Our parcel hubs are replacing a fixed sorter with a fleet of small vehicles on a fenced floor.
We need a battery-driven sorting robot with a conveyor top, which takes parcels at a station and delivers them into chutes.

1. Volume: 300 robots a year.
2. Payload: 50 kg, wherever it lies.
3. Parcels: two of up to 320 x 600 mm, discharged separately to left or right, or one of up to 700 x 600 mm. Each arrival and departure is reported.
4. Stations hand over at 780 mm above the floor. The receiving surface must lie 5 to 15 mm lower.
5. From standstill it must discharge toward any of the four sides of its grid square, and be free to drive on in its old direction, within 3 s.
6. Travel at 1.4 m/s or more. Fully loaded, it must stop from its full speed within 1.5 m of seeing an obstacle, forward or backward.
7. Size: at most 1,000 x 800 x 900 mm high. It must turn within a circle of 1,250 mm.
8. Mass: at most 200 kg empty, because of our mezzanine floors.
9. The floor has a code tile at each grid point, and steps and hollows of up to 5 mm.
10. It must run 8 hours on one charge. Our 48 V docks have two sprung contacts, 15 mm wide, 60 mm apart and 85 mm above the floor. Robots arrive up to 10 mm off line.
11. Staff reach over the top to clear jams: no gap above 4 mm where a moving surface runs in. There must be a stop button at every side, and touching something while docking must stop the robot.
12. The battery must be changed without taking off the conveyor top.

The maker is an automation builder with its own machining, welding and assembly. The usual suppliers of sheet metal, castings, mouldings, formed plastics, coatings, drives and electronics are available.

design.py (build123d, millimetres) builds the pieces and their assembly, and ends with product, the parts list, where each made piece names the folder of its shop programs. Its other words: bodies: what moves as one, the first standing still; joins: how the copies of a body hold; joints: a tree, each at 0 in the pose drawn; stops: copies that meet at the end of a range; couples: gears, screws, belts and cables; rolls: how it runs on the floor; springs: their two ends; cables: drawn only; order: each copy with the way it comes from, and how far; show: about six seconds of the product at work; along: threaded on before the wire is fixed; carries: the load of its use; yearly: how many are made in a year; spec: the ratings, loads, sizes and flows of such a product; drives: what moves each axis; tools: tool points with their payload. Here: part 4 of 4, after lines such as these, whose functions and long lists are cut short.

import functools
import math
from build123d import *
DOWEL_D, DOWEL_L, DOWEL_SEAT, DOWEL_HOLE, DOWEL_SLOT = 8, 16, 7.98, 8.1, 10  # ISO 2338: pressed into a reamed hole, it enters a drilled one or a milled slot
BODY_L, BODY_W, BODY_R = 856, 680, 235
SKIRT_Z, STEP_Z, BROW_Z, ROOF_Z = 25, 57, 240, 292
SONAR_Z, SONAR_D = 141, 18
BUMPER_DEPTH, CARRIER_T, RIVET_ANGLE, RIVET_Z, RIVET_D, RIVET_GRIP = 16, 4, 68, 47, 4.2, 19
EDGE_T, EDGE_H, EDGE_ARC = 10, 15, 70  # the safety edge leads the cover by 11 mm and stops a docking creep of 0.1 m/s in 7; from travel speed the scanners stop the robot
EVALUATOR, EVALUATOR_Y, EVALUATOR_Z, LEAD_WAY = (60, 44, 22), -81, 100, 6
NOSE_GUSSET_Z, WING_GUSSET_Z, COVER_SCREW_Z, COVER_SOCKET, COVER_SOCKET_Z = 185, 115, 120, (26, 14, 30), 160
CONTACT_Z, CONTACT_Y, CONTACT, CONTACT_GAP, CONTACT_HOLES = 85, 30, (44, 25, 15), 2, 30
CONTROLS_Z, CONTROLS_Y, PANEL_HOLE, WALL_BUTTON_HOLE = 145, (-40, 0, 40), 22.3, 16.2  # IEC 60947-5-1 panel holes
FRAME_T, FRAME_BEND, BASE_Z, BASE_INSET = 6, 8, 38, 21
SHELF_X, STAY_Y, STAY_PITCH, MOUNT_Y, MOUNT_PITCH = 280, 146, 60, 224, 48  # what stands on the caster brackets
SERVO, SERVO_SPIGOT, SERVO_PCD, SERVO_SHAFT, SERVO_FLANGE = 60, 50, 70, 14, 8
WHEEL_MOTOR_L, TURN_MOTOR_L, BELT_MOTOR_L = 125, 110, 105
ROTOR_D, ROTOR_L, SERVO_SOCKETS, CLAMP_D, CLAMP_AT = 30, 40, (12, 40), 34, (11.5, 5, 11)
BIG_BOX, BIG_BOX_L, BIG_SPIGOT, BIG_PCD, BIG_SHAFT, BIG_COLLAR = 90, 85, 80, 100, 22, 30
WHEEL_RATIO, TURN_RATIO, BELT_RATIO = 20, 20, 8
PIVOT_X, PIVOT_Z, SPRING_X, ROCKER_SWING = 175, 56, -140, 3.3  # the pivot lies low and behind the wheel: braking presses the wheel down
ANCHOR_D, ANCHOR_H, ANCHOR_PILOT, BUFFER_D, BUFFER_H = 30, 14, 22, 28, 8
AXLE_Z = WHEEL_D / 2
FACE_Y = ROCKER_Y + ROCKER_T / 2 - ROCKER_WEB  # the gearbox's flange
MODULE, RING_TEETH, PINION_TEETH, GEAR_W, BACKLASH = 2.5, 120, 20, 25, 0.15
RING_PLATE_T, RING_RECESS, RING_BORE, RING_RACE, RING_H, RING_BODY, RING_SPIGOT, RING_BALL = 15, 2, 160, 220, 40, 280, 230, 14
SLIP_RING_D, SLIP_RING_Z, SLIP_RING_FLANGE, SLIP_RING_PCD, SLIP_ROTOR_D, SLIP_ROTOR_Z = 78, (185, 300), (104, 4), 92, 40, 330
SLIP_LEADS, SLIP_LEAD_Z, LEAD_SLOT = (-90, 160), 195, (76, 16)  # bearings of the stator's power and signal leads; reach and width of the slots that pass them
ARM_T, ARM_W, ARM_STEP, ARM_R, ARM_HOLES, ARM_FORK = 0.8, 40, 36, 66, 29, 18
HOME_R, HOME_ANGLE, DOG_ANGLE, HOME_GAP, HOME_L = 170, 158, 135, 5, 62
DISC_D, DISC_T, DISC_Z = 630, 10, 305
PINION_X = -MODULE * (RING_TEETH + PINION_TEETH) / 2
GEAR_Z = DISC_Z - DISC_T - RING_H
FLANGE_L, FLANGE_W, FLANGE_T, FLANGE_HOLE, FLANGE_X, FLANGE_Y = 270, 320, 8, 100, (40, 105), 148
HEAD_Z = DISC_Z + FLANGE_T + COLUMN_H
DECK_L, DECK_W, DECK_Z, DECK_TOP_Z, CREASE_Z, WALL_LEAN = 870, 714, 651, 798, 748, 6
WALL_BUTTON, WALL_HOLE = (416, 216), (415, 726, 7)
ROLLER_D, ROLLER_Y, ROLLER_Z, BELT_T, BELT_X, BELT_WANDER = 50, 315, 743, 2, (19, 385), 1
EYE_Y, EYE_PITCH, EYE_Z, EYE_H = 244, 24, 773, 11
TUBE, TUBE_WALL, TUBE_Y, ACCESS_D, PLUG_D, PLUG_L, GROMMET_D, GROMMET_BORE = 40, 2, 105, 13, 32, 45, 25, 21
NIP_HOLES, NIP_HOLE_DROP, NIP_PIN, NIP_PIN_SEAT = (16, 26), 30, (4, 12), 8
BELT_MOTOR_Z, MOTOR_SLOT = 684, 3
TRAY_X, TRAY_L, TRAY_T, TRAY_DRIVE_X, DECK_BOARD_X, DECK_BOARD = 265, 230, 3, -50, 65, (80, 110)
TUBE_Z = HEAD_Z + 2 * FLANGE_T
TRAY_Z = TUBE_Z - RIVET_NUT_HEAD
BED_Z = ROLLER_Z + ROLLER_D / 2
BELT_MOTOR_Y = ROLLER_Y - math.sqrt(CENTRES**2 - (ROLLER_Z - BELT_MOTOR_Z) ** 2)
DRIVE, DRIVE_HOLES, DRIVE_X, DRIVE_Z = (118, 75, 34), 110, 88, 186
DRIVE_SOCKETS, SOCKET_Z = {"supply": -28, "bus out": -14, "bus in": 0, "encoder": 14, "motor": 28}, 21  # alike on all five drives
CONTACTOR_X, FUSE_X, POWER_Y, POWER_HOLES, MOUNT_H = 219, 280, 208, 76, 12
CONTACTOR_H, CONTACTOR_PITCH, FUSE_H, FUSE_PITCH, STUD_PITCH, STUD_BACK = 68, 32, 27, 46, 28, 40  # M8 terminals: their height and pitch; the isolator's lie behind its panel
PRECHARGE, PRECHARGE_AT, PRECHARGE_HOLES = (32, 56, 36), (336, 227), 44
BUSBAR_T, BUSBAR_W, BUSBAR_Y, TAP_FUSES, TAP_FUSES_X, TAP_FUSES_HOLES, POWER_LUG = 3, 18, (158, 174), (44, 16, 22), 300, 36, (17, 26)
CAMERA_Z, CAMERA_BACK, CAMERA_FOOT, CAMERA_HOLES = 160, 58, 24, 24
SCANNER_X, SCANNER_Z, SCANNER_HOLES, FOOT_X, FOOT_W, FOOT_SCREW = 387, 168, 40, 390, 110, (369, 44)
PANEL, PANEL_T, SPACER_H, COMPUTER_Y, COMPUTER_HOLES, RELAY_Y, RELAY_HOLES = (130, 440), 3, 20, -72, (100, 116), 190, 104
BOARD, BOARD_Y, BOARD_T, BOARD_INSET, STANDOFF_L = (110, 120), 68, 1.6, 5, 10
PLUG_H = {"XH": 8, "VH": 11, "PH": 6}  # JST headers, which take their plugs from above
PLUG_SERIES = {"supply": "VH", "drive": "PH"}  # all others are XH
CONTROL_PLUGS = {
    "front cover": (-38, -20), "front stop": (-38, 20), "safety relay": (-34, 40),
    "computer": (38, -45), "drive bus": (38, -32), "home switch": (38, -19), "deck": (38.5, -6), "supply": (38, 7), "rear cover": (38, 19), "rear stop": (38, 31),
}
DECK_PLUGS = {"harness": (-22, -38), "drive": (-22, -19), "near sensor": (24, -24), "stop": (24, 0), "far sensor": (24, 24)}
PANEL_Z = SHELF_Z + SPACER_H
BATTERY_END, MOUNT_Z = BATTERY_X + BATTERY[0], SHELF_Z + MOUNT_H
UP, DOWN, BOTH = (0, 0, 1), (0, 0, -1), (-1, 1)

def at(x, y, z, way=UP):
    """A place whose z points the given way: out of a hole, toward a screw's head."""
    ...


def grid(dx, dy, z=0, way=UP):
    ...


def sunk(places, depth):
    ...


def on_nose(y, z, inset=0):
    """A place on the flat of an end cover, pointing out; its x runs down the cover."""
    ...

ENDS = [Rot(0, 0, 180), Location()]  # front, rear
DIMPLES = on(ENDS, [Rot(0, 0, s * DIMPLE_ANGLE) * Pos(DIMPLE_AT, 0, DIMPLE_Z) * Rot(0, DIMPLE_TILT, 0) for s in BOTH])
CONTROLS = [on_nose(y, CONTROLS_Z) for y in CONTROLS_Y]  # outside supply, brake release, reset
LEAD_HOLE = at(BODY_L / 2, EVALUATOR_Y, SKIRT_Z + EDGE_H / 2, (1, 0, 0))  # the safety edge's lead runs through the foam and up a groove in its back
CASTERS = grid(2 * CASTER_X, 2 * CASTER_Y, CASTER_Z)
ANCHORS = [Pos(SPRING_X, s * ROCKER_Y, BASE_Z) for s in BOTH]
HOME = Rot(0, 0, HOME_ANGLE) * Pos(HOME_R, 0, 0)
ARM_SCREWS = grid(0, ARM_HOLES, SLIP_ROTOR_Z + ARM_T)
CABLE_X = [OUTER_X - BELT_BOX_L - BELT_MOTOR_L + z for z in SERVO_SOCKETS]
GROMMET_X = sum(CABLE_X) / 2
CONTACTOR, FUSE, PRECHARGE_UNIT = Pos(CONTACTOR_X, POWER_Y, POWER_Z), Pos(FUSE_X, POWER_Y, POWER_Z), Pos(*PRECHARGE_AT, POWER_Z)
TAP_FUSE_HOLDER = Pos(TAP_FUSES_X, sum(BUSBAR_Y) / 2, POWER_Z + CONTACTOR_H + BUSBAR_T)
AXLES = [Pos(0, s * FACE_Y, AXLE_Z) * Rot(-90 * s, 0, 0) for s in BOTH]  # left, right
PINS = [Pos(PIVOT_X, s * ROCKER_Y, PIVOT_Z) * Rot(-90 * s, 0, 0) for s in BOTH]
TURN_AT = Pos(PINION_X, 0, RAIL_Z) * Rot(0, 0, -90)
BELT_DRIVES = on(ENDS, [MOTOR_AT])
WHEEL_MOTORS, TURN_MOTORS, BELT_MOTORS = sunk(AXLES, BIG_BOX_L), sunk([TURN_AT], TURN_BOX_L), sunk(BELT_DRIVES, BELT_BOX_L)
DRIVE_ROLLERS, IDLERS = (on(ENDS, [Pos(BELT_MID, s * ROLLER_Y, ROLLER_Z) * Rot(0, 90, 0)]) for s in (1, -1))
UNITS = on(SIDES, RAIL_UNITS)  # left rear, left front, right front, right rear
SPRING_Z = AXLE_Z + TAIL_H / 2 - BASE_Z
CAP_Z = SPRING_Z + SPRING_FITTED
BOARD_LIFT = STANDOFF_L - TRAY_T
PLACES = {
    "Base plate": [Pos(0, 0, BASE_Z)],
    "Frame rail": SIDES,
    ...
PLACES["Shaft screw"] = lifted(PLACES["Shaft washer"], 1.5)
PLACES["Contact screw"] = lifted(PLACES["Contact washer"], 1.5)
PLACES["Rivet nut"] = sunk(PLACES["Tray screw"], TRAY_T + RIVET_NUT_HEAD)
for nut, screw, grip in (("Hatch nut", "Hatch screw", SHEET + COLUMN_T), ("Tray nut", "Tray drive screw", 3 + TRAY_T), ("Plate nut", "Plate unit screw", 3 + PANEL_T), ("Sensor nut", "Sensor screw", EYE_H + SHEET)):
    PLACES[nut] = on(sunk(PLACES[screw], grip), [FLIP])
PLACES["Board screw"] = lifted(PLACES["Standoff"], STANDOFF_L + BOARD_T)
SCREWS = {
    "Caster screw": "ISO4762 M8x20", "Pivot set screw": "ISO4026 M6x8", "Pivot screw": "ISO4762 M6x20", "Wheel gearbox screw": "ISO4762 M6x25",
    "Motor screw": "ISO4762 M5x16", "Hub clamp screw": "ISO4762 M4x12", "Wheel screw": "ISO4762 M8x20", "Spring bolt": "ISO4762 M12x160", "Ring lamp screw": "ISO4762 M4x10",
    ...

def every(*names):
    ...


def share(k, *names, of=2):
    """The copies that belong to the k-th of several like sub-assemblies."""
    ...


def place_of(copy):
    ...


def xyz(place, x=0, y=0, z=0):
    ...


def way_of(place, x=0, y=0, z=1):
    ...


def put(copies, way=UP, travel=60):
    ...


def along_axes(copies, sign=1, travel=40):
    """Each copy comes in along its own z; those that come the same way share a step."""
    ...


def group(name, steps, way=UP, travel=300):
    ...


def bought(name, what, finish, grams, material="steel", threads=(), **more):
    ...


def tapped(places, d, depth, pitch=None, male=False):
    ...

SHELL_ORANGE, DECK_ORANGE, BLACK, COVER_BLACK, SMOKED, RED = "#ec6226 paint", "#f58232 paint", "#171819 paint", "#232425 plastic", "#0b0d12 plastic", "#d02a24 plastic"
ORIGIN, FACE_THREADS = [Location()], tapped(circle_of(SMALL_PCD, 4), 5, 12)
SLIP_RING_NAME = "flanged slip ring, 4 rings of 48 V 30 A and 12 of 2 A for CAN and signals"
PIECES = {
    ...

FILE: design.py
    **bought("Battery", "LiFePO4 battery 48 V 30 Ah, 90 A and 150 A for 10 s, with protection, thermistor, management board, 175 A plug and a switched charging port fused at 40 A", "#2d4d86 paint", 15500),
    **bought("Servo drive", "servo drive 48 V, 15 A rated, 40 A peak, CAN bus, 24 V logic supply, two-channel safe torque off, brake output with release input", "#2b2d30 paint", 380, "aluminium"),
    **bought("Logic converter", "DC converter 48 V to 24 V 150 W", "aluminium", 420, "aluminium"),
    **bought("Contactor", "DC contactor 48 V 150 A with mirror contact, coil 24 V 4 W", "black plastic", 430, "plastic", tapped(grid(0, CONTACTOR_PITCH, CONTACTOR_H), 8, 14)),
    **bought("Precharge unit", "precharge relay 48 V with 22 ohm resistor and voltage monitor, coil 24 V 1 W", "black plastic", 140, "plastic"),
    **bought("Main fuse", "fuse holder with 125 A bolt-down fuse, 58 V", "black plastic", 130, "plastic", tapped(grid(0, FUSE_PITCH, FUSE_H), 8, 14)),
    **bought("Tap fuse holder", "busbar-mounted holder with two 5 A blade fuses, 58 V", "black plastic", 25, "plastic"),
    **bought("Terminal block", "distribution block 58 V 150 A with six blade fuses and a minus bar", "grey plastic", 220, "plastic"),
    **bought("Grommet", "rubber sleeve grommet 25 x 21, for 40 mm", "black rubber", 9, "rubber"),
    **bought("Safety relay", "two-channel safety relay 24 V 2 W with scanner inputs, delayed outputs, contactor monitoring and manual reset", "yellow plastic", 210, "plastic"),
    **bought("Navigation computer", "fanless computer 24 V 15 W with inertial unit, radio and two antennas", "#55595e paint", 850, "aluminium"),
    **bought("Floor camera", "code-reading camera with lens, 24 V 3 W", "black paint", 140, "aluminium", tapped(grid(CAMERA_HOLES, CAMERA_HOLES), 3, 8)),
    **bought("Ring lamp", "LED ring lamp 24 V 3 W", "black paint", 110, "aluminium"),
    **bought("Laser scanner", "obstacle laser scanner 24 V 4 W with field outputs, set to 170 degrees", "black plastic", 130, "plastic", tapped(grid(0, SCANNER_HOLES, 0, DOWN), 4, 10)),
    **bought("Ultrasonic sensor", "ultrasonic sensor M18 24 V", "black plastic", 30, "plastic", tapped(ORIGIN, SONAR_D, 36, 1, True)),
    **bought("Ultrasonic sensor nut", "thin nut M18x1", "black plastic", 2, "plastic", tapped([at(0, 0, 4)], SONAR_D, 4, 1)),
    **bought("Home switch", "inductive switch M12 24 V, 4 mm range", "nickel", 35, "brass", tapped(ORIGIN, 12, HOME_L, 1, True)),
    **bought("Home switch nut", "thin nut M12x1", "nickel", 4, "brass", tapped([at(0, 0, 4)], 12, 4, 1)),
    **bought("Parcel sensor", "photoelectric sensor 24 V with background suppression", "black plastic", 15, "plastic"),  # set to 380 mm, the far edge of its own belt
    **bought("Signal lamp", "LED module 24 V 0.5 W", "white plastic", 5, "plastic"),
    **bought("Bumper contact strip", "self-adhesive safety edge 15 x 10, normally open, with 8.2 kohm end resistor, 24 V", "black rubber", 90, "rubber"),
    **bought("Edge evaluator", "safety edge evaluator for 8.2 kohm, 24 V 1 W, two force-guided relay contacts, on an adhesive foot", "grey plastic", 70, "plastic"),
    **bought("Isolator switch", "rotary knob for an isolator, 22 mm panel hole", RED, 25, "plastic", tapped(ORIGIN, 22, 14, 1, True)),
    **bought("Isolator body", "isolator switch 48 V 150 A, with M8 studs and a clip for a 22 mm knob", "black plastic", 190, "plastic", tapped(grid(0, STUD_PITCH, -STUD_BACK), 8, 15, male=True)),
    **bought("Reset button", "flush push button 22 mm, one NO contact, 24 V", "blue plastic", 25, "plastic", tapped(ORIGIN, 22, 14, 1, True)),
    **bought("Brake release switch", "selector switch 22 mm, three positions, two NO and two NC contacts, 24 V 3 A", "black plastic", 40, "plastic", tapped(ORIGIN, 22, 14, 1, True)),
    **bought("Release socket", "two-pole panel socket 22 mm with cap, 24 V 5 A", "black plastic", 20, "plastic", tapped(ORIGIN, 22, 14, 1, True)),
    **bought("Cover socket", "keyed latching plug and socket, 10 pins, 24 V 3 A, on an adhesive foot", "grey plastic", 12, "plastic"),
    **bought("Chassis stop button", "emergency stop button 22 mm, two NC contacts, 24 V", RED, 45, "plastic", tapped(ORIGIN, 22, 14, 1, True)),
    **bought("Panel nut", "panel nut M22x1", "black plastic", 3, "plastic", tapped([at(0, 0, 5)], 22, 5, 1)),
    **bought("Deck stop button", "emergency stop button 16 mm, two NC contacts, 24 V", RED, 18, "plastic", tapped(ORIGIN, 16, 14, 1, True)),
    **bought("Deck button nut", "ring nut M16x1", "black plastic", 1, "plastic", tapped([at(0, 0, 4)], 16, 4, 1)),
    **bought("Slip ring", SLIP_RING_NAME, "aluminium", 900, "aluminium"),
    **bought("Slip ring rotor", SLIP_RING_NAME, "aluminium", 450, "aluminium", tapped(sunk(ARM_SCREWS, ARM_T), 3, 10)),
    **bought("Deck plug", "keyed hybrid bulkhead plug M32x1.5, 4 pins of 48 V 40 A and 12 signal pins", "nickel", 190, "brass", tapped(ORIGIN, PLUG_D, FLANGE_T + 8, 1.5, True)),
    **bought("Deck plug nut", "thin nut M32x1.5", "nickel", 13, "brass", tapped([at(0, 0, 5)], PLUG_D, 5, 1.5)),
    **{name: {"bought": "BEARING 6002"} for name in ("Drive bearing inner", "Drive bearing outer", "Idler bearing inner", "Idler bearing outer")},
    "Pivot clip": {"bought": "DIN6799 12"},
    "Spring lock nut": {"bought": "ISO4032 M12"},
    "Terminal nut": {"bought": "ISO4032 M8"},
    "Guard pin": {"bought": "ISO2338 {}x{}".format(*NIP_PIN)},
    **{name: {"bought": f"ISO2338 {DOWEL_D}x{DOWEL_L}"} for name in ("Ring dowel", "Column dowel")},
    **{name: {"bought": "CLINCH M4"} for name in ("Clinch nut", "Hatch nut", "Tray nut", "Plate nut")},
    "Sensor nut": {"bought": "CLINCH M3"},
    "Standoff": {"bought": f"STANDOFF M3x{STANDOFF_L}"},
    **{name: {"bought": what} for name, what in SCREWS.items()},
}
PIECES["Spring anchor"]["threads"] = tapped([at(0, 0, ANCHOR_H)], 12, ANCHOR_H + FRAME_T - 1)
PIECES["Ring plate"]["threads"] = tapped([Pos(0, 0, RING_PLATE_T) * HOME], 12, RING_PLATE_T, 1)
for name, finish in (("Fascia screw", DECK_ORANGE), ("Strip screw", DECK_ORANGE), ("Shell screw", "#6a2a14 paint"), ("Column screw", "blackened steel"), ("Hatch screw", "blackened steel"), ("Cover screw", "blackened steel")):
    PIECES[name]["finish"] = finish

HANDS, HALVES, CORNERS = ("left", "right"), ("front", "rear"), ("front left", "front right", "rear left", "rear right")
ROCKERS, ROCKER_SET = every("Left rocker", "Right rocker"), ("Pivot bush", "Wheel gearbox", "Wheel gearbox screw", "Wheel motor")
WHEEL_SET = ("Wheel gearbox output", "Wheel hub", "Tyre", "Wheel washer", "Wheel screw")
ROLLER_SET = ("Drive roller tube", "End stub", "Drive stub", "Drive bearing inner", "Roller key", "Roller pulley", "Pulley set screw")
BODIES = {"chassis": ["Base plate-1"]}
for k in (0, 1):
    BODIES |= {
        f"{HANDS[k]} rocker": [ROCKERS[k]] + share(k, *ROCKER_SET) + share(k, "Motor screw", of=5),
        f"{HANDS[k]} wheel": share(k, *WHEEL_SET),
        f"{HANDS[k]} wheel rotor": share(k, "Wheel motor rotor", "Wheel gearbox input") + share(k, "Hub clamp screw", of=5),
        f"{HALVES[k]} drive roller": share(k, *ROLLER_SET),
        f"{HALVES[k]} idler": share(k, "Idler roller tube", "Bearing cup", "Idler bearing outer"),
        f"{HALVES[k]} motor pulley": share(k, "Belt gearbox output", "Motor pulley") + share(k, "Shaft washer", "Shaft screw", of=3),
        f"{HALVES[k]} belt rotor": share(k, "Belt motor rotor", "Belt gearbox input") + share(2 + k, "Hub clamp screw", of=5),
    }
for k, corner in enumerate(CORNERS):
    BODIES |= {f"{corner} caster fork": share(k, "Caster fork", of=4), f"{corner} caster wheel": share(k, "Caster wheel", of=4)}
BODIES |= {
    "pinion": every("Pinion", "Turntable gearbox output") + ["Shaft washer-3", "Shaft screw-3"],
    "turntable rotor": every("Turntable motor rotor", "Turntable gearbox input") + share(4, "Hub clamp screw", of=5),
    "deck": every(
        "Slewing ring outer", "Disc", "Disc screw", "Home dog", "Column flange", "Column front", "Column back", "Column screw", "Hatch", "Hatch screw", "Deck plate", "Deck tube",
        "Deck plug", "Grommet", "Inner side plate", "Outer side plate", "Module screw", "Bed bar", "Inner bar screw", "Outer bar screw", "Slider bed", "Bed screw", "Idler shaft",
        "Drive bearing outer", "Idler bearing inner", "Inner tension block", "Outer tension block", "Jack screw", "Conveyor belt", "Belt gearbox", "Belt gearbox screw", "Belt motor", "Toothed belt",
        "Drive tray", "Tray screw", "Tray drive screw", "Deck board", "Sensor window", "Window screw", "Sensor bracket", "Parcel sensor", "Sensor screw", "Divider", "Nose strip",
        "Strip screw", "End wall", "Wall screw", "Deck stop button", "Deck button nut", "Fascia", "Fascia screw", "Corner screw", "Clinch nut", "Deck floor", "Floor screw",
        "Hatch nut", "Rivet nut", "Tray nut", "Sensor nut", "Column dowel", "Slip ring rotor", "Torque arm", "Rotor screw", "Torque arm screw", "Deck plug nut",
        "Drive nip guard", "Idler nip guard", "Guard pin", "Drive guard screw", "Idler guard screw", "Window backing", "Window tape", "Key hole plug",
    ) + every("Motor screw")[8:16] + every("Servo drive")[3:] + every("Standoff")[:8] + every("Board screw")[:8],
}


def pairs(first, second, how):
    """Joins each copy of the first list to the one of the second, which may be shorter, that it stands on."""
    return [[copy, second[k * len(second) // len(first)], how] for k, copy in enumerate(first)]


COVERS = every("Front cover", "Rear cover")
GUSSETS = [copy for k in (0, 1) for copy in share(k, "Nose gusset", "Wing gusset")]
GUARDS = [copy for k in (0, 1) for copy in share(k, "Drive nip guard", "Idler nip guard")]
BRACKETS = ["Caster bracket-1", "Mirrored caster bracket-2", "Mirrored caster bracket-1", "Caster bracket-2"]  # in the order of CORNERS
JOINS = [
    *pairs(every("Frame rail", "Bulkhead", "Spring anchor") + BRACKETS, ["Base plate-1"], "weld"),  # MIG fillets
    *[[part, rail, "weld"] for part in every("Bulkhead") for rail in every("Frame rail")],
    *[[bracket, f"Frame rail-{k % 2 + 1}", "weld"] for k, bracket in enumerate(BRACKETS)],
    *pairs(every("Weld nut"), BRACKETS, "weld"),
    *[[part, flange, "weld"] for part in every("Column front", "Column back") for flange in every("Column flange")],
    ["Column back-1", "Column front-1", "weld"],
    *pairs(every("Deck tube"), ["Deck plate-1"], "weld"),
    *pairs(every("End stub"), every("Drive roller tube"), "press"),
    *pairs(every("Drive stub"), every("Drive roller tube"), "press"),  # 0.06 tight over 40 mm, it holds ten times the peak torque
    *pairs(every("Bearing cup"), every("Idler roller tube"), "press"),
    *pairs(every("Idler bearing outer"), every("Bearing cup"), "press"),
    *pairs(every("Drive bearing inner"), [copy for k in (0, 1) for copy in share(k, "End stub", "Drive stub")], "press"),
    *pairs(every("Pivot bush"), ROCKERS, "press"),
    *pairs(every("Pivot clip"), every("Pivot pin"), "snap"),
    *pairs(every("Tyre"), every("Wheel hub"), "overmould"),
    *[join for name in ("Wheel", "Turntable", "Belt") for join in pairs(every(f"{name} gearbox input"), every(f"{name} motor rotor"), "clamp")],
    *pairs(every("Droop buffer"), every("Spring lock nut"), "glue"),
    *pairs(every("Bump buffer"), every("Spring cap"), "glue"),
    *[join for name in ("Slot liner", "Mirrored slot liner", "Badge plate", "Lamp lens", "Nose gusset", "Wing gusset", "Edge evaluator") for join in pairs(every(name), COVERS, "glue")],
    *pairs(GUSSETS, every("Bumper carrier"), "glue"),
    *pairs(every("Bumper"), every("Bumper carrier"), "glue"),
    *pairs(every("Bumper rivet"), every("Bumper carrier"), "snap"),  # they keep the foam's ends from peeling
    *pairs(every("Bumper contact strip"), every("Bumper"), "glue"),
    *pairs(every("Sensor window"), every("Window tape"), "glue"), *pairs(every("Window tape"), every("Window backing"), "glue"),
    *pairs(every("Guard pin"), GUARDS, "press"),
    *pairs(every("Key hole plug"), every("Fascia")[::-1], "snap"),
    *pairs(every("Signal lamp"), every("Lamp lens"), "glue"),
    *pairs(every("Cover socket"), every("Nose gusset")[::2], "glue"),
    *pairs(every("Ring dowel"), every("Ring plate"), "press"),
    *pairs(every("Column dowel"), every("Column flange"), "press"),
    *pairs(every("Standoff"), every("Drive tray", "Electronics plate"), "press"),
    *[[copy, f"Deck tube-{1 + (xyz(place_of(copy))[1] > 0)}", how] for name, how in (("Grommet", "snap"), ("Rivet nut", "crimp")) for copy in every(name)],
    *[join for nut, sheet in (("Clinch nut", "Fascia"), ("Hatch nut", "Column back"), ("Tray nut", "Drive tray"), ("Plate nut", "Electronics plate"), ("Sensor nut", "Sensor bracket"))
      for join in pairs(every(nut), every(sheet), "press")],
    ["Isolator body-1", "Isolator switch-1", "clamp"],  # by the body's own clip
    ["Battery pad-1", "Battery strap-1", "glue"],
]


def hinge(name, carrier, moves, place, axis, **more):
    return {"name": name, "type": "hinge", "on": carrier, "moves": moves, "at": xyz(place), "axis": list(axis), **more}


def reducer(rotor, output, ratio, name, k):
    return {"follows": rotor, "drive": output, "ratio": ratio, "between": share(k, f"{name} gearbox input", f"{name} gearbox output", of=len(PLACES[f"{name} gearbox"])), "unit": True}


ACROSS, ALONG = (0, 1, 0), (1, 0, 0)
JOINTS = [
    hinge("turntable", "chassis", "deck", Pos(0, 0, GEAR_Z), UP),  # endless, on the slip ring
    hinge("pinion", "chassis", "pinion", TURN_AT, UP),
    hinge("turntable rotor", "chassis", "turntable rotor", TURN_MOTORS[0], UP),
]
COUPLES = [
    {"follows": "pinion", "drive": "turntable", "ratio": -RING_TEETH / PINION_TEETH, "between": ["Pinion-1", "Slewing ring outer-1"]},
    reducer("turntable rotor", "pinion", TURN_RATIO, "Turntable", 0),
]
DRIVES = [{"joint": "turntable", "by": every("Turntable motor", "Turntable motor rotor"), "rated": 68, "peak": 200, "speed": 90, "brake": True}]
SPRINGS, STOPS = [], []
for k, (hand, half) in enumerate(zip(HANDS, HALVES)):
    rocker, wheel, belt, pulley = f"{hand} rocker", f"{hand} wheel", f"{half} belt", f"{half} motor pulley"
    JOINTS += [
        hinge(rocker, "chassis", rocker, PINS[k], ACROSS, range=[-ROCKER_SWING, ROCKER_SWING], holds_by="load"),  # it rests between its spring and the floor
        hinge(wheel, rocker, wheel, AXLES[k], ACROSS),
        hinge(f"{wheel} rotor", rocker, f"{wheel} rotor", WHEEL_MOTORS[k], ACROSS),
        hinge(belt, "deck", f"{half} drive roller", DRIVE_ROLLERS[k], ALONG),
        hinge(f"{half} idler", "deck", f"{half} idler", IDLERS[k], ALONG),
        hinge(pulley, "deck", pulley, BELT_DRIVES[k], ALONG),
        hinge(f"{belt} rotor", "deck", f"{belt} rotor", BELT_MOTORS[k], ALONG),
    ]
    COUPLES += [
        reducer(f"{wheel} rotor", wheel, WHEEL_RATIO, "Wheel", k),
        {"follows": f"{half} idler", "drive": belt, "between": share(k, "Idler roller tube", "Drive roller tube"), "belt": f"Conveyor belt-{k + 1}"},
        {"follows": pulley, "drive": belt, "between": share(k, "Motor pulley", "Roller pulley"), "belt": f"Toothed belt-{k + 1}"},
        reducer(f"{belt} rotor", pulley, BELT_RATIO, "Belt", k),
    ]
    DRIVES += [
        {"joint": wheel, "by": share(k, "Wheel motor", "Wheel motor rotor"), "rated": 23, "peak": 69, "speed": 900, "brake": True},
        {"joint": belt, "by": share(k, "Belt motor", "Belt motor rotor"), "rated": 9, "peak": 27, "speed": 2200, "brake": False},
    ]
    SPRINGS += [{"copy": f"Wheel spring-{k + 1}", "from": [rocker, xyz(ANCHORS[k], z=SPRING_Z)], "to": ["chassis", xyz(ANCHORS[k], z=CAP_Z)]}]
    STOPS += [{"joint": rocker, "at": s * ROCKER_SWING, "between": [ROCKERS[k], *share(k, buffer)]} for s, buffer in ((-1, "Droop buffer"), (1, "Bump buffer"))]
for k, corner in enumerate(CORNERS):
    JOINTS += [
        hinge(f"{corner} caster swivel", "chassis", f"{corner} caster fork", CASTERS[k], UP),
        hinge(f"{corner} caster wheel", f"{corner} caster fork", f"{corner} caster wheel", PLACES["Caster wheel"][k], ACROSS),
    ]


def gear_motor(name, k, screws):
    """The motor goes into its gearbox's clamping hub."""
    count = len(PLACES[f"{name} motor"])
    return [
        *put(share(k, f"{name} gearbox", f"{name} gearbox input", f"{name} gearbox output", of=count)),
        *along_axes(share(k, f"{name} motor", f"{name} motor rotor", of=count), -1),
        *along_axes(share(screws, "Motor screw", "Hub clamp screw", of=5), 1, 130),
    ]


def wheel_module(k):
    own, out = lambda *names: share(k, *names), (0, BOTH[k], 0)
    inward = (0, -BOTH[k], 0)
    return group(f"{HANDS[k]} wheel module", [
        *put([ROCKERS[k]]), *along_axes(own("Pivot bush")),
        *group(f"{HANDS[k]} gear motor", gear_motor("Wheel", k, k), inward, 90), *along_axes(own("Wheel gearbox screw")),
        *put(own("Pivot pin"), out, 100), *put(own("Pivot block")[:1], (0, -1, 0)), *put(own("Pivot block")[1:], (0, 1, 0)),
        *put(own("Pivot clip"), (-1, 0, 0), 25), *along_axes(own("Pivot set screw")),
        *group(f"{HANDS[k]} wheel with tyre", [*put(own("Wheel hub")), {"put": own("Tyre"), "in_place": "poured"}], out, 60),  # vulcanised onto the hub in its mould
        *along_axes(own("Wheel washer")), *along_axes(own("Wheel screw")),
    ], out, 320)


def end_module(k):
    own, inward, outward = lambda *names: share(k, *names), (-BOTH[k], 0, 0), (BOTH[k], 0, 0)
    fittings = [
        [*along_axes(every("Ultrasonic sensor")), *along_axes(every("Ultrasonic sensor nut"))],
        [*along_axes(every("Release socket", "Brake release switch", "Reset button")), *along_axes(every("Panel nut")[4:7])],
    ]
    return group(f"{HALVES[k]} end", [
        *put([COVERS[k]]), *put(own("Badge plate", "Lamp lens"), inward, 200), *put(own("Signal lamp"), inward), *put(own("Slot liner", "Mirrored slot liner", "Edge evaluator"), inward, 200),
        *put(own("Nose gusset", "Wing gusset"), inward, 200), *put(own("Cover socket"), inward),
        *put(own("Bumper carrier"), outward, 240), *put(own("Bumper"), outward, 240), *along_axes(own("Bumper rivet")), *put(own("Bumper contact strip"), outward, 240), *fittings[k],
    ], outward, 240) + along_axes(own("Cover screw"))

def belt_module(k):
    own, inward, outward = lambda *names: share(k, *names), (-BOTH[k], 0, 0), (BOTH[k], 0, 0)
    bearing = lambda name, j, way: put([own(f"{name} bearing inner")[j], own(f"{name} bearing outer")[j]], way)
    return group(f"{HALVES[k]} belt module", [
        *put(own("Inner side plate")), *put(own("Bed bar"), outward), *along_axes(own("Inner bar screw")), *put(own("Slider bed")), *along_axes(own("Bed screw")),
        *group(f"{HALVES[k]} drive roller set", [
            *put(own("Drive roller tube")), *put(own("End stub"), inward), *put(own("Drive stub"), outward), *bearing("Drive", 0, inward), *bearing("Drive", 1, outward),
            *put(own("Roller key"), way_of(PLACES["Roller key"][k], 1, 0, 0), 20),
        ], outward, 60),
        *put(own("Inner tension block"), outward),
        *group(f"{HALVES[k]} idler set", [
            *put(own("Idler roller tube")), *along_axes(own("Bearing cup")), *bearing("Idler", 0, inward), *bearing("Idler", 1, outward), *put(own("Idler shaft"), outward, 400),
        ], outward, 60),
        *put(own("Conveyor belt"), outward, 420),
        *[step for j in (2 * k, 2 * k + 1) for step in group(f"nip guard {j + 1}", [*put([GUARDS[j]]), *along_axes(share(j, "Guard pin", of=4))], outward, 400)],
        *put(own("Outer tension block"), outward), *along_axes(own("Idler guard screw")), *put(own("Outer side plate"), outward),
        *along_axes(own("Outer bar screw")), *along_axes(own("Jack screw")), *put(own("Nose strip")), *along_axes(every("Strip screw")[4 + 3 * k:7 + 3 * k]),
        *group(f"{HALVES[k]} gear motor", gear_motor("Belt", k, 2 + k), inward, 60), *along_axes(own("Belt gearbox screw")),
        *group(f"{HALVES[k]} window", [*put(own("Window backing")), *put(own("Window tape"), inward), *put(own("Sensor window"), inward)], outward, 60), *along_axes(own("Drive guard screw")),
        *put(own("Roller pulley"), outward), *along_axes(own("Pulley set screw")),
        *group(f"{HALVES[k]} pulley with belt", [
            *put(own("Motor pulley")), {"put": own("Toothed belt"), "path": [way_of(ENDS[k], 0, 0.5 * (BELT_MOTOR_Y - ROLLER_Y), 0.5 * (BELT_MOTOR_Z - ROLLER_Z)), way_of(ENDS[k], 40, 0, 0)]},
        ], outward, 60),
        *put(share(k, "Shaft washer", of=3), outward), *put(share(k, "Shaft screw", of=3), outward),
        *[step for j in (2 * k, 2 * k + 1) for step in group(f"sensor bracket {j + 1}", [*put(share(j, "Sensor bracket", of=4)), *along_axes(share(j, "Sensor nut", of=4))], outward, 60)],
        *along_axes(own("Window screw")), *put(own("Parcel sensor")), *along_axes(own("Sensor screw")),
    ], UP, 120) + along_axes(own("Module screw"), 1, 70)


def drive_tray(k):
    own = lambda *names: share(k, *names)
    return group(f"{HALVES[k]} tray", [
        *put(own("Drive tray")), *put(share(k, "Standoff", of=3) + own("Tray nut"), DOWN), *put([f"Servo drive-{4 + k}", *own("Deck board")]), *put(own("Tray drive screw") + share(k, "Board screw", of=3)),
    ], DOWN, 60) + along_axes(own("Tray screw"))


def scanner(k):
    return group(f"{HALVES[k]} scanner", [*put(share(k, "Scanner bracket")), *put(share(k, "Laser scanner")), *along_axes(share(k, "Scanner screw"), 1, 60)], (BOTH[k], 0, 0), 120)


ORDER = [
    # The frame is welded and coated.
    *put(["Base plate-1"]), *put(every("Frame rail"), UP, 220),
    *put(["Bulkhead-1"], (-1, 0, 0), 300), *put(["Bulkhead-2"], (1, 0, 0), 300), *put(BRACKETS + every("Spring anchor"), UP, 220), *put(every("Weld nut")),
    *put(every("Caster plate", "Caster fork", "Caster wheel"), DOWN, 120), *along_axes(every("Caster screw"), 1, 100),
    *put(every("Spring lock nut")), *put(every("Droop buffer")),
    *put(every("Ring lamp"), UP, 220), *along_axes(every("Ring lamp screw")),
    *along_axes(every("Servo drive")[:3] + every("Logic converter")), *along_axes(every("Rail unit screw")),
    *wheel_module(0), *wheel_module(1), *along_axes(every("Pivot screw")), *put(every("Wheel spring"), UP, 100),
    *[step for k in (0, 1) for step in group(f"{HANDS[k]} spring cap", [*put(share(k, "Spring cap")), *put(share(k, "Bump buffer"), DOWN)], UP, 80)],
    *along_axes(every("Spring bolt"), 1, 170),
    # Sensors and electrics
    *group("camera", [*put(every("Camera bracket")), *put(every("Floor camera"), DOWN, 140), *along_axes(every("Camera screw"))], UP, 220), *along_axes(every("Camera bracket screw")),
    *put(every("Mount spacer")), *put(every("Terminal block")),
    *group("power plate", [
        *put(every("Power plate")), *along_axes(every("Isolator switch")), *along_axes(["Panel nut-8"]), *along_axes(every("Isolator body"), -1),
        *put(every("Contactor", "Main fuse", "Precharge unit"), UP, 80), *along_axes(every("Power unit screw")),
        {"put": every("Fuse busbar", "Contactor busbar"), "path": [[-17, 0, 0], [0, 0, 30]]}, *put(every("Power lug", "Tap fuse holder")),
        *along_axes(every("Terminal washer"), 1, 20), *along_axes(every("Terminal nut", "Terminal screw", "Tap fuse screw"), 1, 20),
    ], UP, 120), *along_axes(every("Mount screw")),
    *put(every("Plate spacer")),
    *group("electronics", [*put(every("Electronics plate")), *put(every("Standoff")[8:] + every("Plate nut"), DOWN)], UP, 140), *along_axes(every("Plate screw")),
    *put(every("Navigation computer", "Safety relay", "Control board"), UP, 130), *put(every("Plate unit screw") + every("Board screw")[8:]),
    *put(every("Battery"), (1, 0, 0), 300),
    *group("strap", [*put(every("Battery strap")), *put(every("Battery pad"), DOWN, 140)], UP, 140), *along_axes(every("Battery strap screw")),
    *scanner(0), *along_axes(every("Scanner bracket screw")), *scanner(1),
    *group("charging contacts", [
        *put(every("Contact block")), *along_axes(every("Charging contact")), *along_axes(every("Contact holding screw", "Contact lug")), *along_axes(every("Contact washer")),
        *along_axes(every("Contact screw")), *put(every("Contact bracket"), (-1, 0, 0)), *along_axes(every("Contact block screw")),
    ], (1, 0, 0), 80), *along_axes(every("Contact bracket screw")),
    # Turntable
    *group("turntable drive", [
        *put(every("Ring plate")), *put(every("Ring dowel"), DOWN), *group("turntable gear motor", gear_motor("Turntable", 0, 4), DOWN, 60), *along_axes(every("Turntable gearbox screw")),
        *put(every("Pinion")), *put(["Shaft washer-3"]), *put(["Shaft screw-3"]), *put(every("Home switch"), UP, 80), *put(every("Home switch nut")),
        *put(every("Slip ring", "Slip ring rotor"), UP, 80), *along_axes(every("Slip ring screw")),
    ], UP, 220),
    *along_axes(every("Ring plate screw")), *put(every("Slewing ring inner", "Slewing ring outer"), UP, 100), *along_axes(every("Ring screw"), 1, 60),
    # Shell and covers. Two screws free a cover: behind the rear one are the battery, all fuses and the contactor, behind the front one computer, board and safety relay.
    *put(every("Shell post"), UP, 240), *along_axes(every("Post screw")),
    *group("shell with buttons", [*put(every("Shell")), *along_axes(every("Chassis stop button")), *along_axes(every("Panel nut")[:4])], UP, 320), *along_axes(every("Shell screw")),
    *end_module(0), *end_module(1),
    # Disc and column. The disc laps the shell, so both come off for work on the drives and the turntable; wheels and casters are changed from below, with the robot hoisted.
    *group("disc with dog", [*put(every("Disc")), *along_axes(every("Home dog"))], UP, 60), *along_axes(every("Disc screw")),
    *group("column", [*put(["Column flange-1"]), *put(every("Column front")), *group("back with nuts", [
        *put(every("Column back")), *along_axes(every("Hatch nut")),
    ], (0.707, 0.707, 0), 100), *put(["Column flange-2"]), *along_axes(every("Column dowel"))], UP, 60),
    *along_axes(share(0, "Column screw")), {"put": every("Torque arm"), "path": [[0, 0, 100], [-10, 0, 0], [0, 200, 0]]}, *along_axes(every("Rotor screw", "Torque arm screw")),
    # The deck is built on the bench.
    *group("deck", [
        *put(every("Deck plate")), *put(every("Deck tube")), *along_axes(every("Deck plug", "Grommet", "Rivet nut"), 1, 60), *along_axes(every("Deck plug nut")),
        *belt_module(0), *belt_module(1), *drive_tray(0), *drive_tray(1),
        *put(every("Divider")), *along_axes(every("Strip screw")[:4]),
        *[step for k in (0, 1) for step in group(f"{HALVES[k]} wall", [
            *put(share(k, "End wall")), *put(share(k, "Deck stop button")), *put(share(k, "Deck button nut"), DOWN),
        ], (BOTH[k], 0, 0), 60)],
        *along_axes(every("Wall screw")),
        *[step for k in (0, 1) for step in group(f"{HANDS[k]} fascia", [*put(share(k, "Fascia")), *put(share(k, "Clinch nut"), UP, 20)], (0, BOTH[k], 0), 40)],
        *along_axes(every("Fascia screw", "Corner screw", "Key hole plug")),
    ], UP, 80),
    *along_axes(share(1, "Column screw")), *[{"put": share(k, "Deck floor"), "path": [[0, 0, -20], [BOTH[k] * 450, 0, 0]]} for k in (0, 1)],
    *along_axes(every("Floor screw")[:-2]), *along_axes(every("Floor screw")[-2:]), *along_axes(every("Hatch")), *along_axes(every("Hatch screw")),
]


# Electrics
# 48 V: battery (90 A, 150 A for 10 s), its plug, 125 A fuse, isolator, contactor and fuse block (150 A each), on 25 mm2; the isolator has two busbars of 48 mm2 or more. All five motors at peak take 135 A.
# The 400 W motors take 10 A rated and 30 A at peak, the 200 W motor half of it; the drives are set to these, and the wheels' drives brake with 20 N m each (400 N on the floor).
# Blade fuses in the block: each wheel and each belt 30 A, turntable 15 A, precharge lead 5 A. On the contactor's busbar, right at the tap: converter 5 A, precharge unit 5 A.
# Each belt has its own two rings (30 A) in the slip ring and its own two pins (40 A) in the deck plug. The charging contacts go to the battery's fused port, which is dead until it finds the dock.
# 24 V, logic converter, 6 A, fed ahead of the contactor by a lead of its own: control board, and from it computer (camera, ring lamp, scanners), safety relay, sonar, edge evaluators, home switch, lamps, deck boards and the drives' logic,
# so that the encoders keep counting through a stop. Behind its 5 A inlet fuse the board has three branches: deck 1.5 A (0.4 A drawn), computer 2.5 A (1.2 A), and all else with the brakes 2.5 A (1.6 A).
# Wheel, turntable and belt motors: each has its own drive, one cable for phases and brake, one for the encoder. The drives and the battery share the control board's CAN bus,
# whose cable also carries the logic supply, both torque-off channels and the brake release.
# Bumper strips (2): normally open, each ended by 8.2 kohm and watched by the evaluator in its cover, whose two contacts are shut only while it sees that resistance: a bump or a broken lead opens both.
# Stop buttons (6), edge evaluators (2) and the brake release switch: two NC channels in series through control and deck boards to the safety relay, at whose plug the front left and rear right buttons are looped in. The scanners' field outputs go straight to it.
# Its first contact has the control board brake the drives. Its delayed ones open both torque-off channels of every drive, which lets the brakes fall, and drop the contactor.
# It closes again only while the contactor's mirror contact says open, and after a button or bumper only by the reset button on the rear cover.
# The precharge unit then fills the drives' capacitors through its resistor (2.4 A), and passes the coil's current once they stand at nine tenths of the battery's voltage.
# Brake release switch: it breaks both stop channels and lifts the three brakes with 24 V, from the converter or, if the battery is dead, from the socket beside it.
# Parcel sensors (4): deck boards, and from there the inputs of the belt drives. The slip ring's signal rings carry 24 V, bus, both stop channels and both torque-off channels.
# All drives have the sockets of DRIVE_SOCKETS. The bus runs from the control board through the turntable's, the left and the right wheel's drive to the battery, and through the slip ring to each belt's.
# Each end cover has one plug, on a loop that lets it be drawn 150 mm off. Plugs, most lugs and the ties that hold the cables to the frame are not drawn
def cable(d, finish, corners, bodies=("chassis",), change=1, loop=()):
    """Straight runs between corners, with bends of 3.1 diameters' radius and a loop in the last run; the last `change` points are on the last of the bodies."""
    points = [Vector(*p) for p in corners]
    ways = [(b - a).normalized() for a, b in zip(points, points[1:])]
    stations = [(points[0], ways[0])]
    for corner, a, b in zip(points[1:], ways, ways[1:]):
        reach = 3.1 * d * math.tan(math.radians(a.get_angle(b)) / 2)
        stations += [(corner - a * reach, a), (corner + b * reach, b)] if reach > 0.01 else [(corner, a)]
    stations += [*loop, (points[-1], ways[-1])]
    owners = [bodies[0]] * (len(stations) - change) + [bodies[-1]] * change
    return {"d": d, "finish": finish, "through": [[body, [round(v, 2) for v in p], [round(v, 4) for v in w]] for body, (p, w) in zip(owners, stations)]}


def drive_socket(drive, name):
    """Where a lead is plugged into one of the units on the rails."""
    return xyz(drive, DRIVE_SOCKETS[name], DRIVE[1] / 2 + 2, SOCKET_Z)


def from_below(drive, name, z):
    """The end of a lead that comes up into a socket."""
    x, y, top = drive_socket(drive, name)
    return [(x, y, z), (x, y, top)]


def hook(drive, name, z):
    """From a socket under a drive on the rail, in through the rail's window and up to z."""
    (x, y, low), plug = from_below(drive, name, 120)
    return [plug, (x, y, low), (x, math.copysign(HOOK_Y, y), low), (x, math.copysign(HOOK_Y, y), z)]


def control_plug(name, z):
    x, y = CONTROL_PLUGS[name]
    return [(x - SHELF_X, y + BOARD_Y, PANEL_Z + STANDOFF_L + BOARD_T + PLUG_H[PLUG_SERIES.get(name, "XH")]), (x - SHELF_X, y + BOARD_Y, z)]


def deck_plug(name, z):
    x, y = DECK_PLUGS[name]
    return [(TRAY_X + DECK_BOARD_X + x, y, TRAY_Z + BOARD_LIFT + BOARD_T + PLUG_H[PLUG_SERIES.get(name, "XH")]), (TRAY_X + DECK_BOARD_X + x, y, z)]


def motor_lead(k, d, finish, name, socket, z):
    """From a wheel's drive over the top, and round a free loop into the motor's plug; the loop takes the rocker's swing."""
    rise_up, y, r = hook((LEFT_DRIVE, RIGHT_DRIVE)[k], name, z), BOTH[k] * (MOTOR_TAIL + socket), (z - AXLE_Z) / 2
    x = rise_up[0][0]
    if x < DRIVE_X:  # a half loop, away from the motor and back
        start = x + 3.2 * d
        lead = cable(d, finish, [*rise_up, (x, y, z), (start, y, z)])
        lead["through"].append(["chassis", [start + r, y, z - r], list(DOWN)])
    else:  # a quarter loop, down and toward the motor
        start = SERVO / 2 + 20
        lead = cable(d, finish, [*rise_up, (x, y, z), (x, y, z - 3.2 * d)])
    lead["through"] += [[f"{HANDS[k]} rocker", [end, y, AXLE_Z], [-1, 0, 0]] for end in (start, SERVO / 2 + 8)]
    return lead


def cover_leads(k):
    """Inside an end cover, from its socket: both lamps, the sonar or the three controls, and the edge evaluator; from that, the bumper strip."""
    socket, lamps, evaluator = PLACES["Cover socket"][k], PLACES["Signal lamp"][2 * k:2 * k + 2], PLACES["Edge evaluator"][k]
    top, here = lambda x, z: [xyz(socket, x, 0, COVER_SOCKET[2] / 2), xyz(socket, x, 0, z - COVER_SOCKET_Z)], lambda *points: [xyz(ENDS[k], *p) for p in points]
    lamp = lambda j: [*here((391, BOTH[j] * 177, 192), (371, BOTH[j] * 219, 192)), *(xyz(lamps[j], -3.5, -BOTH[j] * y, -6) for y in (18, 8))]
    fitting = [(400, -60, 191), (400, -60, SONAR_Z), (400, -SONAR_D / 2, SONAR_Z)] if k == 0 else [(399, -72, 191), (399, -72, CONTROLS_Z - 1), (399, CONTROLS_Y[0] - 10.5, CONTROLS_Z - 1)]
    chimney, duct = BODY_L / 2 - BUMPER_DEPTH + LEAD_WAY / 2, LEAD_HOLE.position.Z
    return [
        cable(3, SIGNAL, [*top(-10, 192), *lamp(0)]),
        cable(3, SIGNAL, [*top(-4, 192), *here((393, -112, 192), (393, -66, 192), (393, -42, 160), (393, 42, 160), (393, 66, 192), (396, 112, 192)), *lamp(1)]),
        cable(4, SIGNAL, [*top(2, 191), *here((fitting[0][0], -115, 191), *fitting)]),
        cable(5, STOP_LEAD, [*top(9, 191), *here((407, -118, 191), (407, EVALUATOR_Y - 10, 191)), xyz(evaluator, -EVALUATOR[0] / 2, 10, 11)]),
        cable(3, STOP_LEAD, [xyz(evaluator, EVALUATOR[0] / 2, 0, 6), *here((chimney, EVALUATOR_Y, STEP_Z), (chimney, EVALUATOR_Y, duct)), xyz(ENDS[k] * on_nose(EVALUATOR_Y, duct))]),
    ]


def service_loop(k, z):
    """The end of a cover's loom: down the corner behind the cover, above the caster's sweep, and up into its socket."""
    socket = PLACES["Cover socket"][k]
    return [*(xyz(ENDS[k], *p) for p in ((362, -222, z), (362, -222, LOOP_Z))), xyz(socket, -5, 0, LOOP_Z - COVER_SOCKET_Z), xyz(socket, -5, 0, -COVER_SOCKET[2] / 2)]


def tail(place, start, end):
    return [xyz(place, z=-start), xyz(place, z=-end)]


POWER, PLUS, SIGNAL, MOTOR_LEAD, ENCODER_LEAD, STOP_LEAD = "black rubber", "red rubber", "grey rubber", "orange rubber", "green rubber", "yellow rubber"
LEFT_DRIVE, TURN_DRIVE, CONVERTER, RIGHT_DRIVE = UNITS
MOTOR_TAIL, HOOK_Y, LOOP_Z, OVER_Z = FACE_Y - BIG_BOX_L - WHEEL_MOTOR_L, 110, 76, 254  # the last: a lane over the battery
BLOCK_FRONT, BLOCK_TOP, RELAY_TOP = SHELF_X - 23.5, MOUNT_Z + 40, PANEL_Z + PANEL_T + 44
FUSE_LUG, CONTACTOR_LUG = (xyz(place, POWER_LUG[0], 0, POWER_LUG[1]) for place in PLACES["Power lug"])
PRECHARGE_IN, PRECHARGE_COIL, PRECHARGE_OUT = (xyz(PRECHARGE_UNIT, 0, y, PRECHARGE[2] + 6) for y in (-10, 0, 10))
CONVERTER_MINUS, CONVERTER_PLUS, CONVERTER_OUT = (xyz(CONVERTER, x, DRIVE[1] / 2 + 2, SOCKET_Z) for x in (-36, -22, 0))
CABLES = [
    cable(10, PLUS, [(364, 97, 200), (364, 97, OVER_Z), (FUSE_LUG[0], 160, OVER_Z), (*FUSE_LUG[:2], 208), FUSE_LUG]),  # battery to fuse, clear of the stop button above it
    cable(10, PLUS, [CONTACTOR_LUG, (*CONTACTOR_LUG[:2], OVER_Z), (CONTACTOR_LUG[0], 0, OVER_Z), (280, -110, OVER_Z), (280, -206, OVER_Z), (295, -206, 200), (295, -206, BLOCK_TOP)]),  # contactor to fuse block
    cable(10, POWER, [(364, 71, 200), (364, 71, OVER_Z), (295, -20, OVER_Z), (295, -190, OVER_Z), (295, -190, BLOCK_TOP)]),  # battery's minus
    cable(4, PLUS, [xyz(TAP_FUSE_HOLDER, -6, TAP_FUSES[1] / 2, 17), (294, 201, 209), (160, 203, 209), (100, 203, 172), (CONVERTER_PLUS[0], 203, 172), (CONVERTER_PLUS[0], 203, 112), (*CONVERTER_PLUS[:2], 112), CONVERTER_PLUS]),  # tap fuse to converter
    cable(3, PLUS, [xyz(TAP_FUSE_HOLDER, 6, TAP_FUSES[1] / 2, 8), (306, 190, 200), (*PRECHARGE_IN[:2], 200), PRECHARGE_IN]),  # tap fuse to precharge unit
    cable(3, PLUS, [PRECHARGE_OUT, (*PRECHARGE_OUT[:2], 245), (264, 170, 245), (264, -200, 245), (236, -257, 245), (236, -257, 140), (BLOCK_FRONT, -257, 140)]),  # and from there to its fuse in the block
    *[cable(5, finish, [(403.5, s * CONTACT_Y, 107), (403.5, s * CONTACT_Y, 123), (x, s * CONTACT_Y, 123), (x, -62, 123)]) for s, finish, x in zip(BOTH, (POWER, PLUS), (371, 360))],  # charging contacts
    cable(7, POWER, [(BLOCK_FRONT, -188, 136), (205, -188, 136), (165, -151, 110), *from_below(LEFT_DRIVE, "supply", 110)]),
    cable(11, POWER, [(BLOCK_FRONT, -202, 140), (205, -202, 140), (130, -180, SLIP_LEAD_Z), *(xyz(Rot(0, 0, SLIP_LEADS[0]), r, 0, SLIP_LEAD_Z) for r in (180, SLIP_RING_D / 2))]),  # both belts' supplies, to the slip ring
    cable(6, POWER, [(BLOCK_FRONT, -216, 136), (205, -216, 136), (130, -194, 172), *((drive_socket(TURN_DRIVE, "supply")[0], -194, z) for z in (172, 112)), *from_below(TURN_DRIVE, "supply", 112)]),
    cable(7, POWER, [(BLOCK_FRONT, -230, 140), (190, -230, 140), (190, -200, OVER_Z), (190, 151, OVER_Z), (190, 151, 110), *from_below(RIGHT_DRIVE, "supply", 110)]),
    cable(4, POWER, [(BLOCK_FRONT, -244, 140), (178, -244, 140), (178, -200, OVER_Z), (178, 194, OVER_Z), (130, 194, 172), (CONVERTER_MINUS[0], 194, 172), (CONVERTER_MINUS[0], 194, 112), (*CONVERTER_MINUS[:2], 112), CONVERTER_MINUS]),  # the converter's minus
    cable(7, SIGNAL, [*control_plug("deck", 190), xyz(Rot(0, 0, SLIP_LEADS[1]), 180, 0, 190), xyz(Rot(0, 0, SLIP_LEADS[1]), SLIP_RING_D / 2, 0, SLIP_LEAD_Z)]),  # the deck's signals, to the slip ring
    cable(14, POWER, [(0, 0, SLIP_ROTOR_Z), (0, 0, 380), (0, 40, 470), (0, 0, 560), (0, 0, HEAD_Z + FLANGE_T - PLUG_L)], ("deck",)),  # the deck's harness
    *[motor_lead(k, *lead) for k in (0, 1) for lead in ((6, MOTOR_LEAD, "motor", SERVO_SOCKETS[1], 168), (5, ENCODER_LEAD, "encoder", SERVO_SOCKETS[0], 180))],
    *[cable(d, finish, [*from_below(TURN_DRIVE, name, z)[::-1], (drive_socket(TURN_DRIVE, name)[0], -y, z), (PINION_X, -y, socket), (PINION_X, -38, socket)])  # turntable motor and encoder
      for d, finish, name, y, z, socket in ((6, MOTOR_LEAD, "motor", 82, 96, 92), (5, ENCODER_LEAD, "encoder", 68, 84, 64))],
    cable(6, SIGNAL, [*control_plug("drive bus", 180), (-200, 44, 180), (-124, 44, 180), (-124, -70, 180), *hook(TURN_DRIVE, "bus in", 180)[::-1]]),
    cable(6, SIGNAL, [*hook(TURN_DRIVE, "bus out", 206), *hook(LEFT_DRIVE, "bus in", 206)[::-1]]),
    cable(6, SIGNAL, [*hook(LEFT_DRIVE, "bus out", 200), *hook(RIGHT_DRIVE, "bus in", 200)[::-1]]),
    cable(5, SIGNAL, [*from_below(RIGHT_DRIVE, "bus out", 124)[::-1], (drive_socket(RIGHT_DRIVE, "bus out")[0], 184, 124), (130, 184, 124), (166, 166, 124), (166, 160, 239), (166, -70, 239), (357, -70, 239), (357, -70, 212)]),  # bus to the battery
    cable(5, POWER, [*control_plug("supply", 172), *((CONVERTER_OUT[0], y, z) for y, z in ((75, 172), (HOOK_Y, 172), (HOOK_Y, 120))), (*CONVERTER_OUT[:2], 120), CONVERTER_OUT]),  # 24 V
    cable(5, SIGNAL, [*control_plug("computer", 198), (-242, -44, 198), (-242, -44, 173)]),  # the computer's supply and bus
    cable(4, SIGNAL, [(-222, -84, 150), (-150, -84, 150), (-46, -66, 140), (-46, 0, 140), (-22, 0, 140)]),  # camera
    cable(3, SIGNAL, [(-46, 0, 42), (-46, 0, 127), (-22, 0, 127)]),  # ring lamp
    cable(4, SIGNAL, [(-222, -60, 150), (-200, -60, 150), (-200, -60, 190), (-300, -60, 190), (-300, -10, 190), (25 - SCANNER_X, -10, 190)]),  # front scanner
    cable(4, SIGNAL, [(-222, -108, 150), (-200, -108, 150), (-200, -170, 190), (-160, -170, 232), (150, -170, 232), (166, -150, 268), (230, -110, 268), (345, -38, 268), (372, -38, 250), (372, -38, 186), (372, -25, 186)]),  # rear scanner
    cable(4, STOP_LEAD, [(-300, RELAY_Y, RELAY_TOP), (-300, RELAY_Y, 206), (-334, 130, 206), (-334, 10, 190), (25 - SCANNER_X, 10, 190)]),  # front scanner's field outputs
    cable(4, STOP_LEAD, [(-262, RELAY_Y, RELAY_TOP), (-262, RELAY_Y, 232), (-160, 170, 232), (150, 170, 232), (166, 150, 268), (230, 110, 268), (345, 38, 268), (372, 38, 250), (372, 38, 186), (372, 25, 186)]),  # rear scanner's field outputs
    cable(4, SIGNAL, [*control_plug("home switch", 204), xyz(HOME, z=204), xyz(HOME, z=DISC_Z - DISC_T - HOME_GAP - HOME_L)]),
    cable(6, STOP_LEAD, [*control_plug("safety relay", 196), (-314, RELAY_Y, 196), (-314, RELAY_Y, RELAY_TOP)]),
    cable(5, STOP_LEAD, [(-250, RELAY_Y, RELAY_TOP), (-250, RELAY_Y, 200), (-200, 182, 200), (150, 182, 200), (200, POWER_Y, 200), (305, POWER_Y, 200), (*PRECHARGE_COIL[:2], 188), PRECHARGE_COIL]),  # precharge unit, contactor's coil and mirror contact
    cable(4, STOP_LEAD, [xyz(PRECHARGE_UNIT, -PRECHARGE[0] / 2, -13, 31), (FUSE_X, POWER_Y, 156), xyz(CONTACTOR, 24, 0, 35)]),  # and on to the contactor
    cable(4, STOP_LEAD, [*control_plug("front stop", 216), (-300, 170, 216), *tail(DIMPLES[0], 38, 62)[::-1]]),
    cable(4, STOP_LEAD, [(-281, RELAY_Y, RELAY_TOP), (-281, RELAY_Y, 216), (-281, -170, 216), *tail(DIMPLES[1], 38, 62)[::-1]]),  # front left stop button
    cable(4, STOP_LEAD, [(-242, RELAY_Y, RELAY_TOP), (-242, RELAY_Y, 187), (-200, 176, 187), (150, 176, 187), (190, 176, 222), (262, 176, 222), (270, 236, 222), *tail(DIMPLES[3], 38, 52)[::-1]]),  # rear right stop button
    cable(4, STOP_LEAD, [*control_plug("rear stop", 222), (-242, -180, 222), (215, -180, 222), (250, -240, 205), *tail(DIMPLES[2], 38, 70)[::-1]]),
    cable(6, SIGNAL, [*control_plug("front cover", 180), (-345, 70, 180), (-345, 170, 180), *service_loop(0, 180)]),
    cable(6, SIGNAL, [*control_plug("rear cover", 212), (-226, 60, 212), (-226, -190, 212), (150, -190, 212), (230, -176, 184), (330, -176, 184), *service_loop(1, 184)]),
    *cover_leads(0), *cover_leads(1),
    *[cable(4, SIGNAL, [xyz(a, 0, 10.5, -23), xyz(b, 0, -10.5, -23)]) for a, b in zip(CONTROLS, CONTROLS[1:])],  # from control to control
]
DRIVE_AT, DRIVE_EDGE, LEAD_Z = TRAY_X + TRAY_DRIVE_X, DRIVE[1] / 2 + 2, TRAY_Z + SOCKET_Z


def tray_socket(name, y):
    """The end of a lead that comes into a socket of a belt's drive."""
    return [(DRIVE_AT + DRIVE_SOCKETS[name], lane, LEAD_Z) for lane in (y, DRIVE_EDGE)]


DECK_CABLES = [
    (7, POWER, [(8, 4, TUBE_Z + 8), (8, 4, 701), (90, 66, 694), *tray_socket("supply", 66)]),
    (5, SIGNAL, [(2, 12, TUBE_Z + 8), (2, 12, 701), (84, 76, 696), *tray_socket("bus in", 76)]),  # bus, logic supply and torque-off
    (5, SIGNAL, [(7, -6, TUBE_Z + 8), (7, -6, 702), (90, -56, 702), (270, -56, 702), *deck_plug("harness", 702)[::-1]]),
    (4, SIGNAL, [(DRIVE_AT + 52, -19, LEAD_Z), (276, -19, LEAD_Z), (290, -19, 701), *deck_plug("drive", 701)[::-1]]),
    *[(d, finish, [*tray_socket(name, 50)[::-1], (lane, 74, 688), (lane, 132, 688), (x, 160, BELT_MOTOR_Z), (x, BELT_MOTOR_Y - 38, BELT_MOTOR_Z)])
      for d, finish, name, lane, x in zip((5, 6), (ENCODER_LEAD, MOTOR_LEAD), ("encoder", "motor"), (GROMMET_X - 5, GROMMET_X + 5), CABLE_X)],
    (4, STOP_LEAD, [(*WALL_BUTTON, 772), (*WALL_BUTTON, 740), (416, 60, 702), (416, 0, 702), *deck_plug("stop", 702)[::-1]]),
    (3, SIGNAL, [(423, EYE_Y + 16, 779), (423, EYE_Y + 28, 779), (423, EYE_Y + 28, 758), (423, 180, 758), (423, 24, 710), *deck_plug("far sensor", 706)[::-1]]),
    (3, SIGNAL, [(418, 16 - EYE_Y, 779), (418, -200, 779), (418, -60, 702), (418, -24, 702), *deck_plug("near sensor", 702)[::-1]]),
]
CABLES += [cable(d, finish, [xyz(half, *p) for p in corners], ("deck",)) for half in ENDS for d, finish, corners in DECK_CABLES]

product = {
    "name": "Twin-belt parcel sorting robot",
    "yearly": 300,
    "pieces": PIECES,
    "bodies": BODIES,
    "joins": JOINS,
    "joints": JOINTS,
    "couples": COUPLES,
    "drives": DRIVES,
    "springs": SPRINGS,
    "stops": STOPS,
    "rolls": {"along": [-1, 0, 0], "wheels": [[f"{hand} wheel", f"Tyre-{k + 1}"] for k, hand in enumerate(HANDS)] + [[f"{corner} caster wheel", f"Caster wheel-{k + 1}"] for k, corner in enumerate(CORNERS)]},
    "tools": [{"on": "Divider-1", "at": [0, 0, BED_Z], "payload_kg": 50}],
    "carries": [{"on": every("Slider bed"), "newtons": 490}],
    "cables": CABLES,
    "order": ORDER,
    "show": [
        {"move": {"roll": 600}, "seconds": 1.5},
        {"move": {"front belt": 1080}, "seconds": 1, "steady": True},
        {"move": {"turntable": 180}, "seconds": 2},
        {"move": {"rear belt": -1080}, "seconds": 1, "steady": True},
        {"move": {"roll": 0, "turntable": 360}, "seconds": 2},
    ],
    "spec": {"grams": 170000, "size": [BODY_L + 2 * EDGE_T, DECK_W, DECK_TOP_Z + 15], "volts": 48, "watts": 150, "run_hours": 8},
}
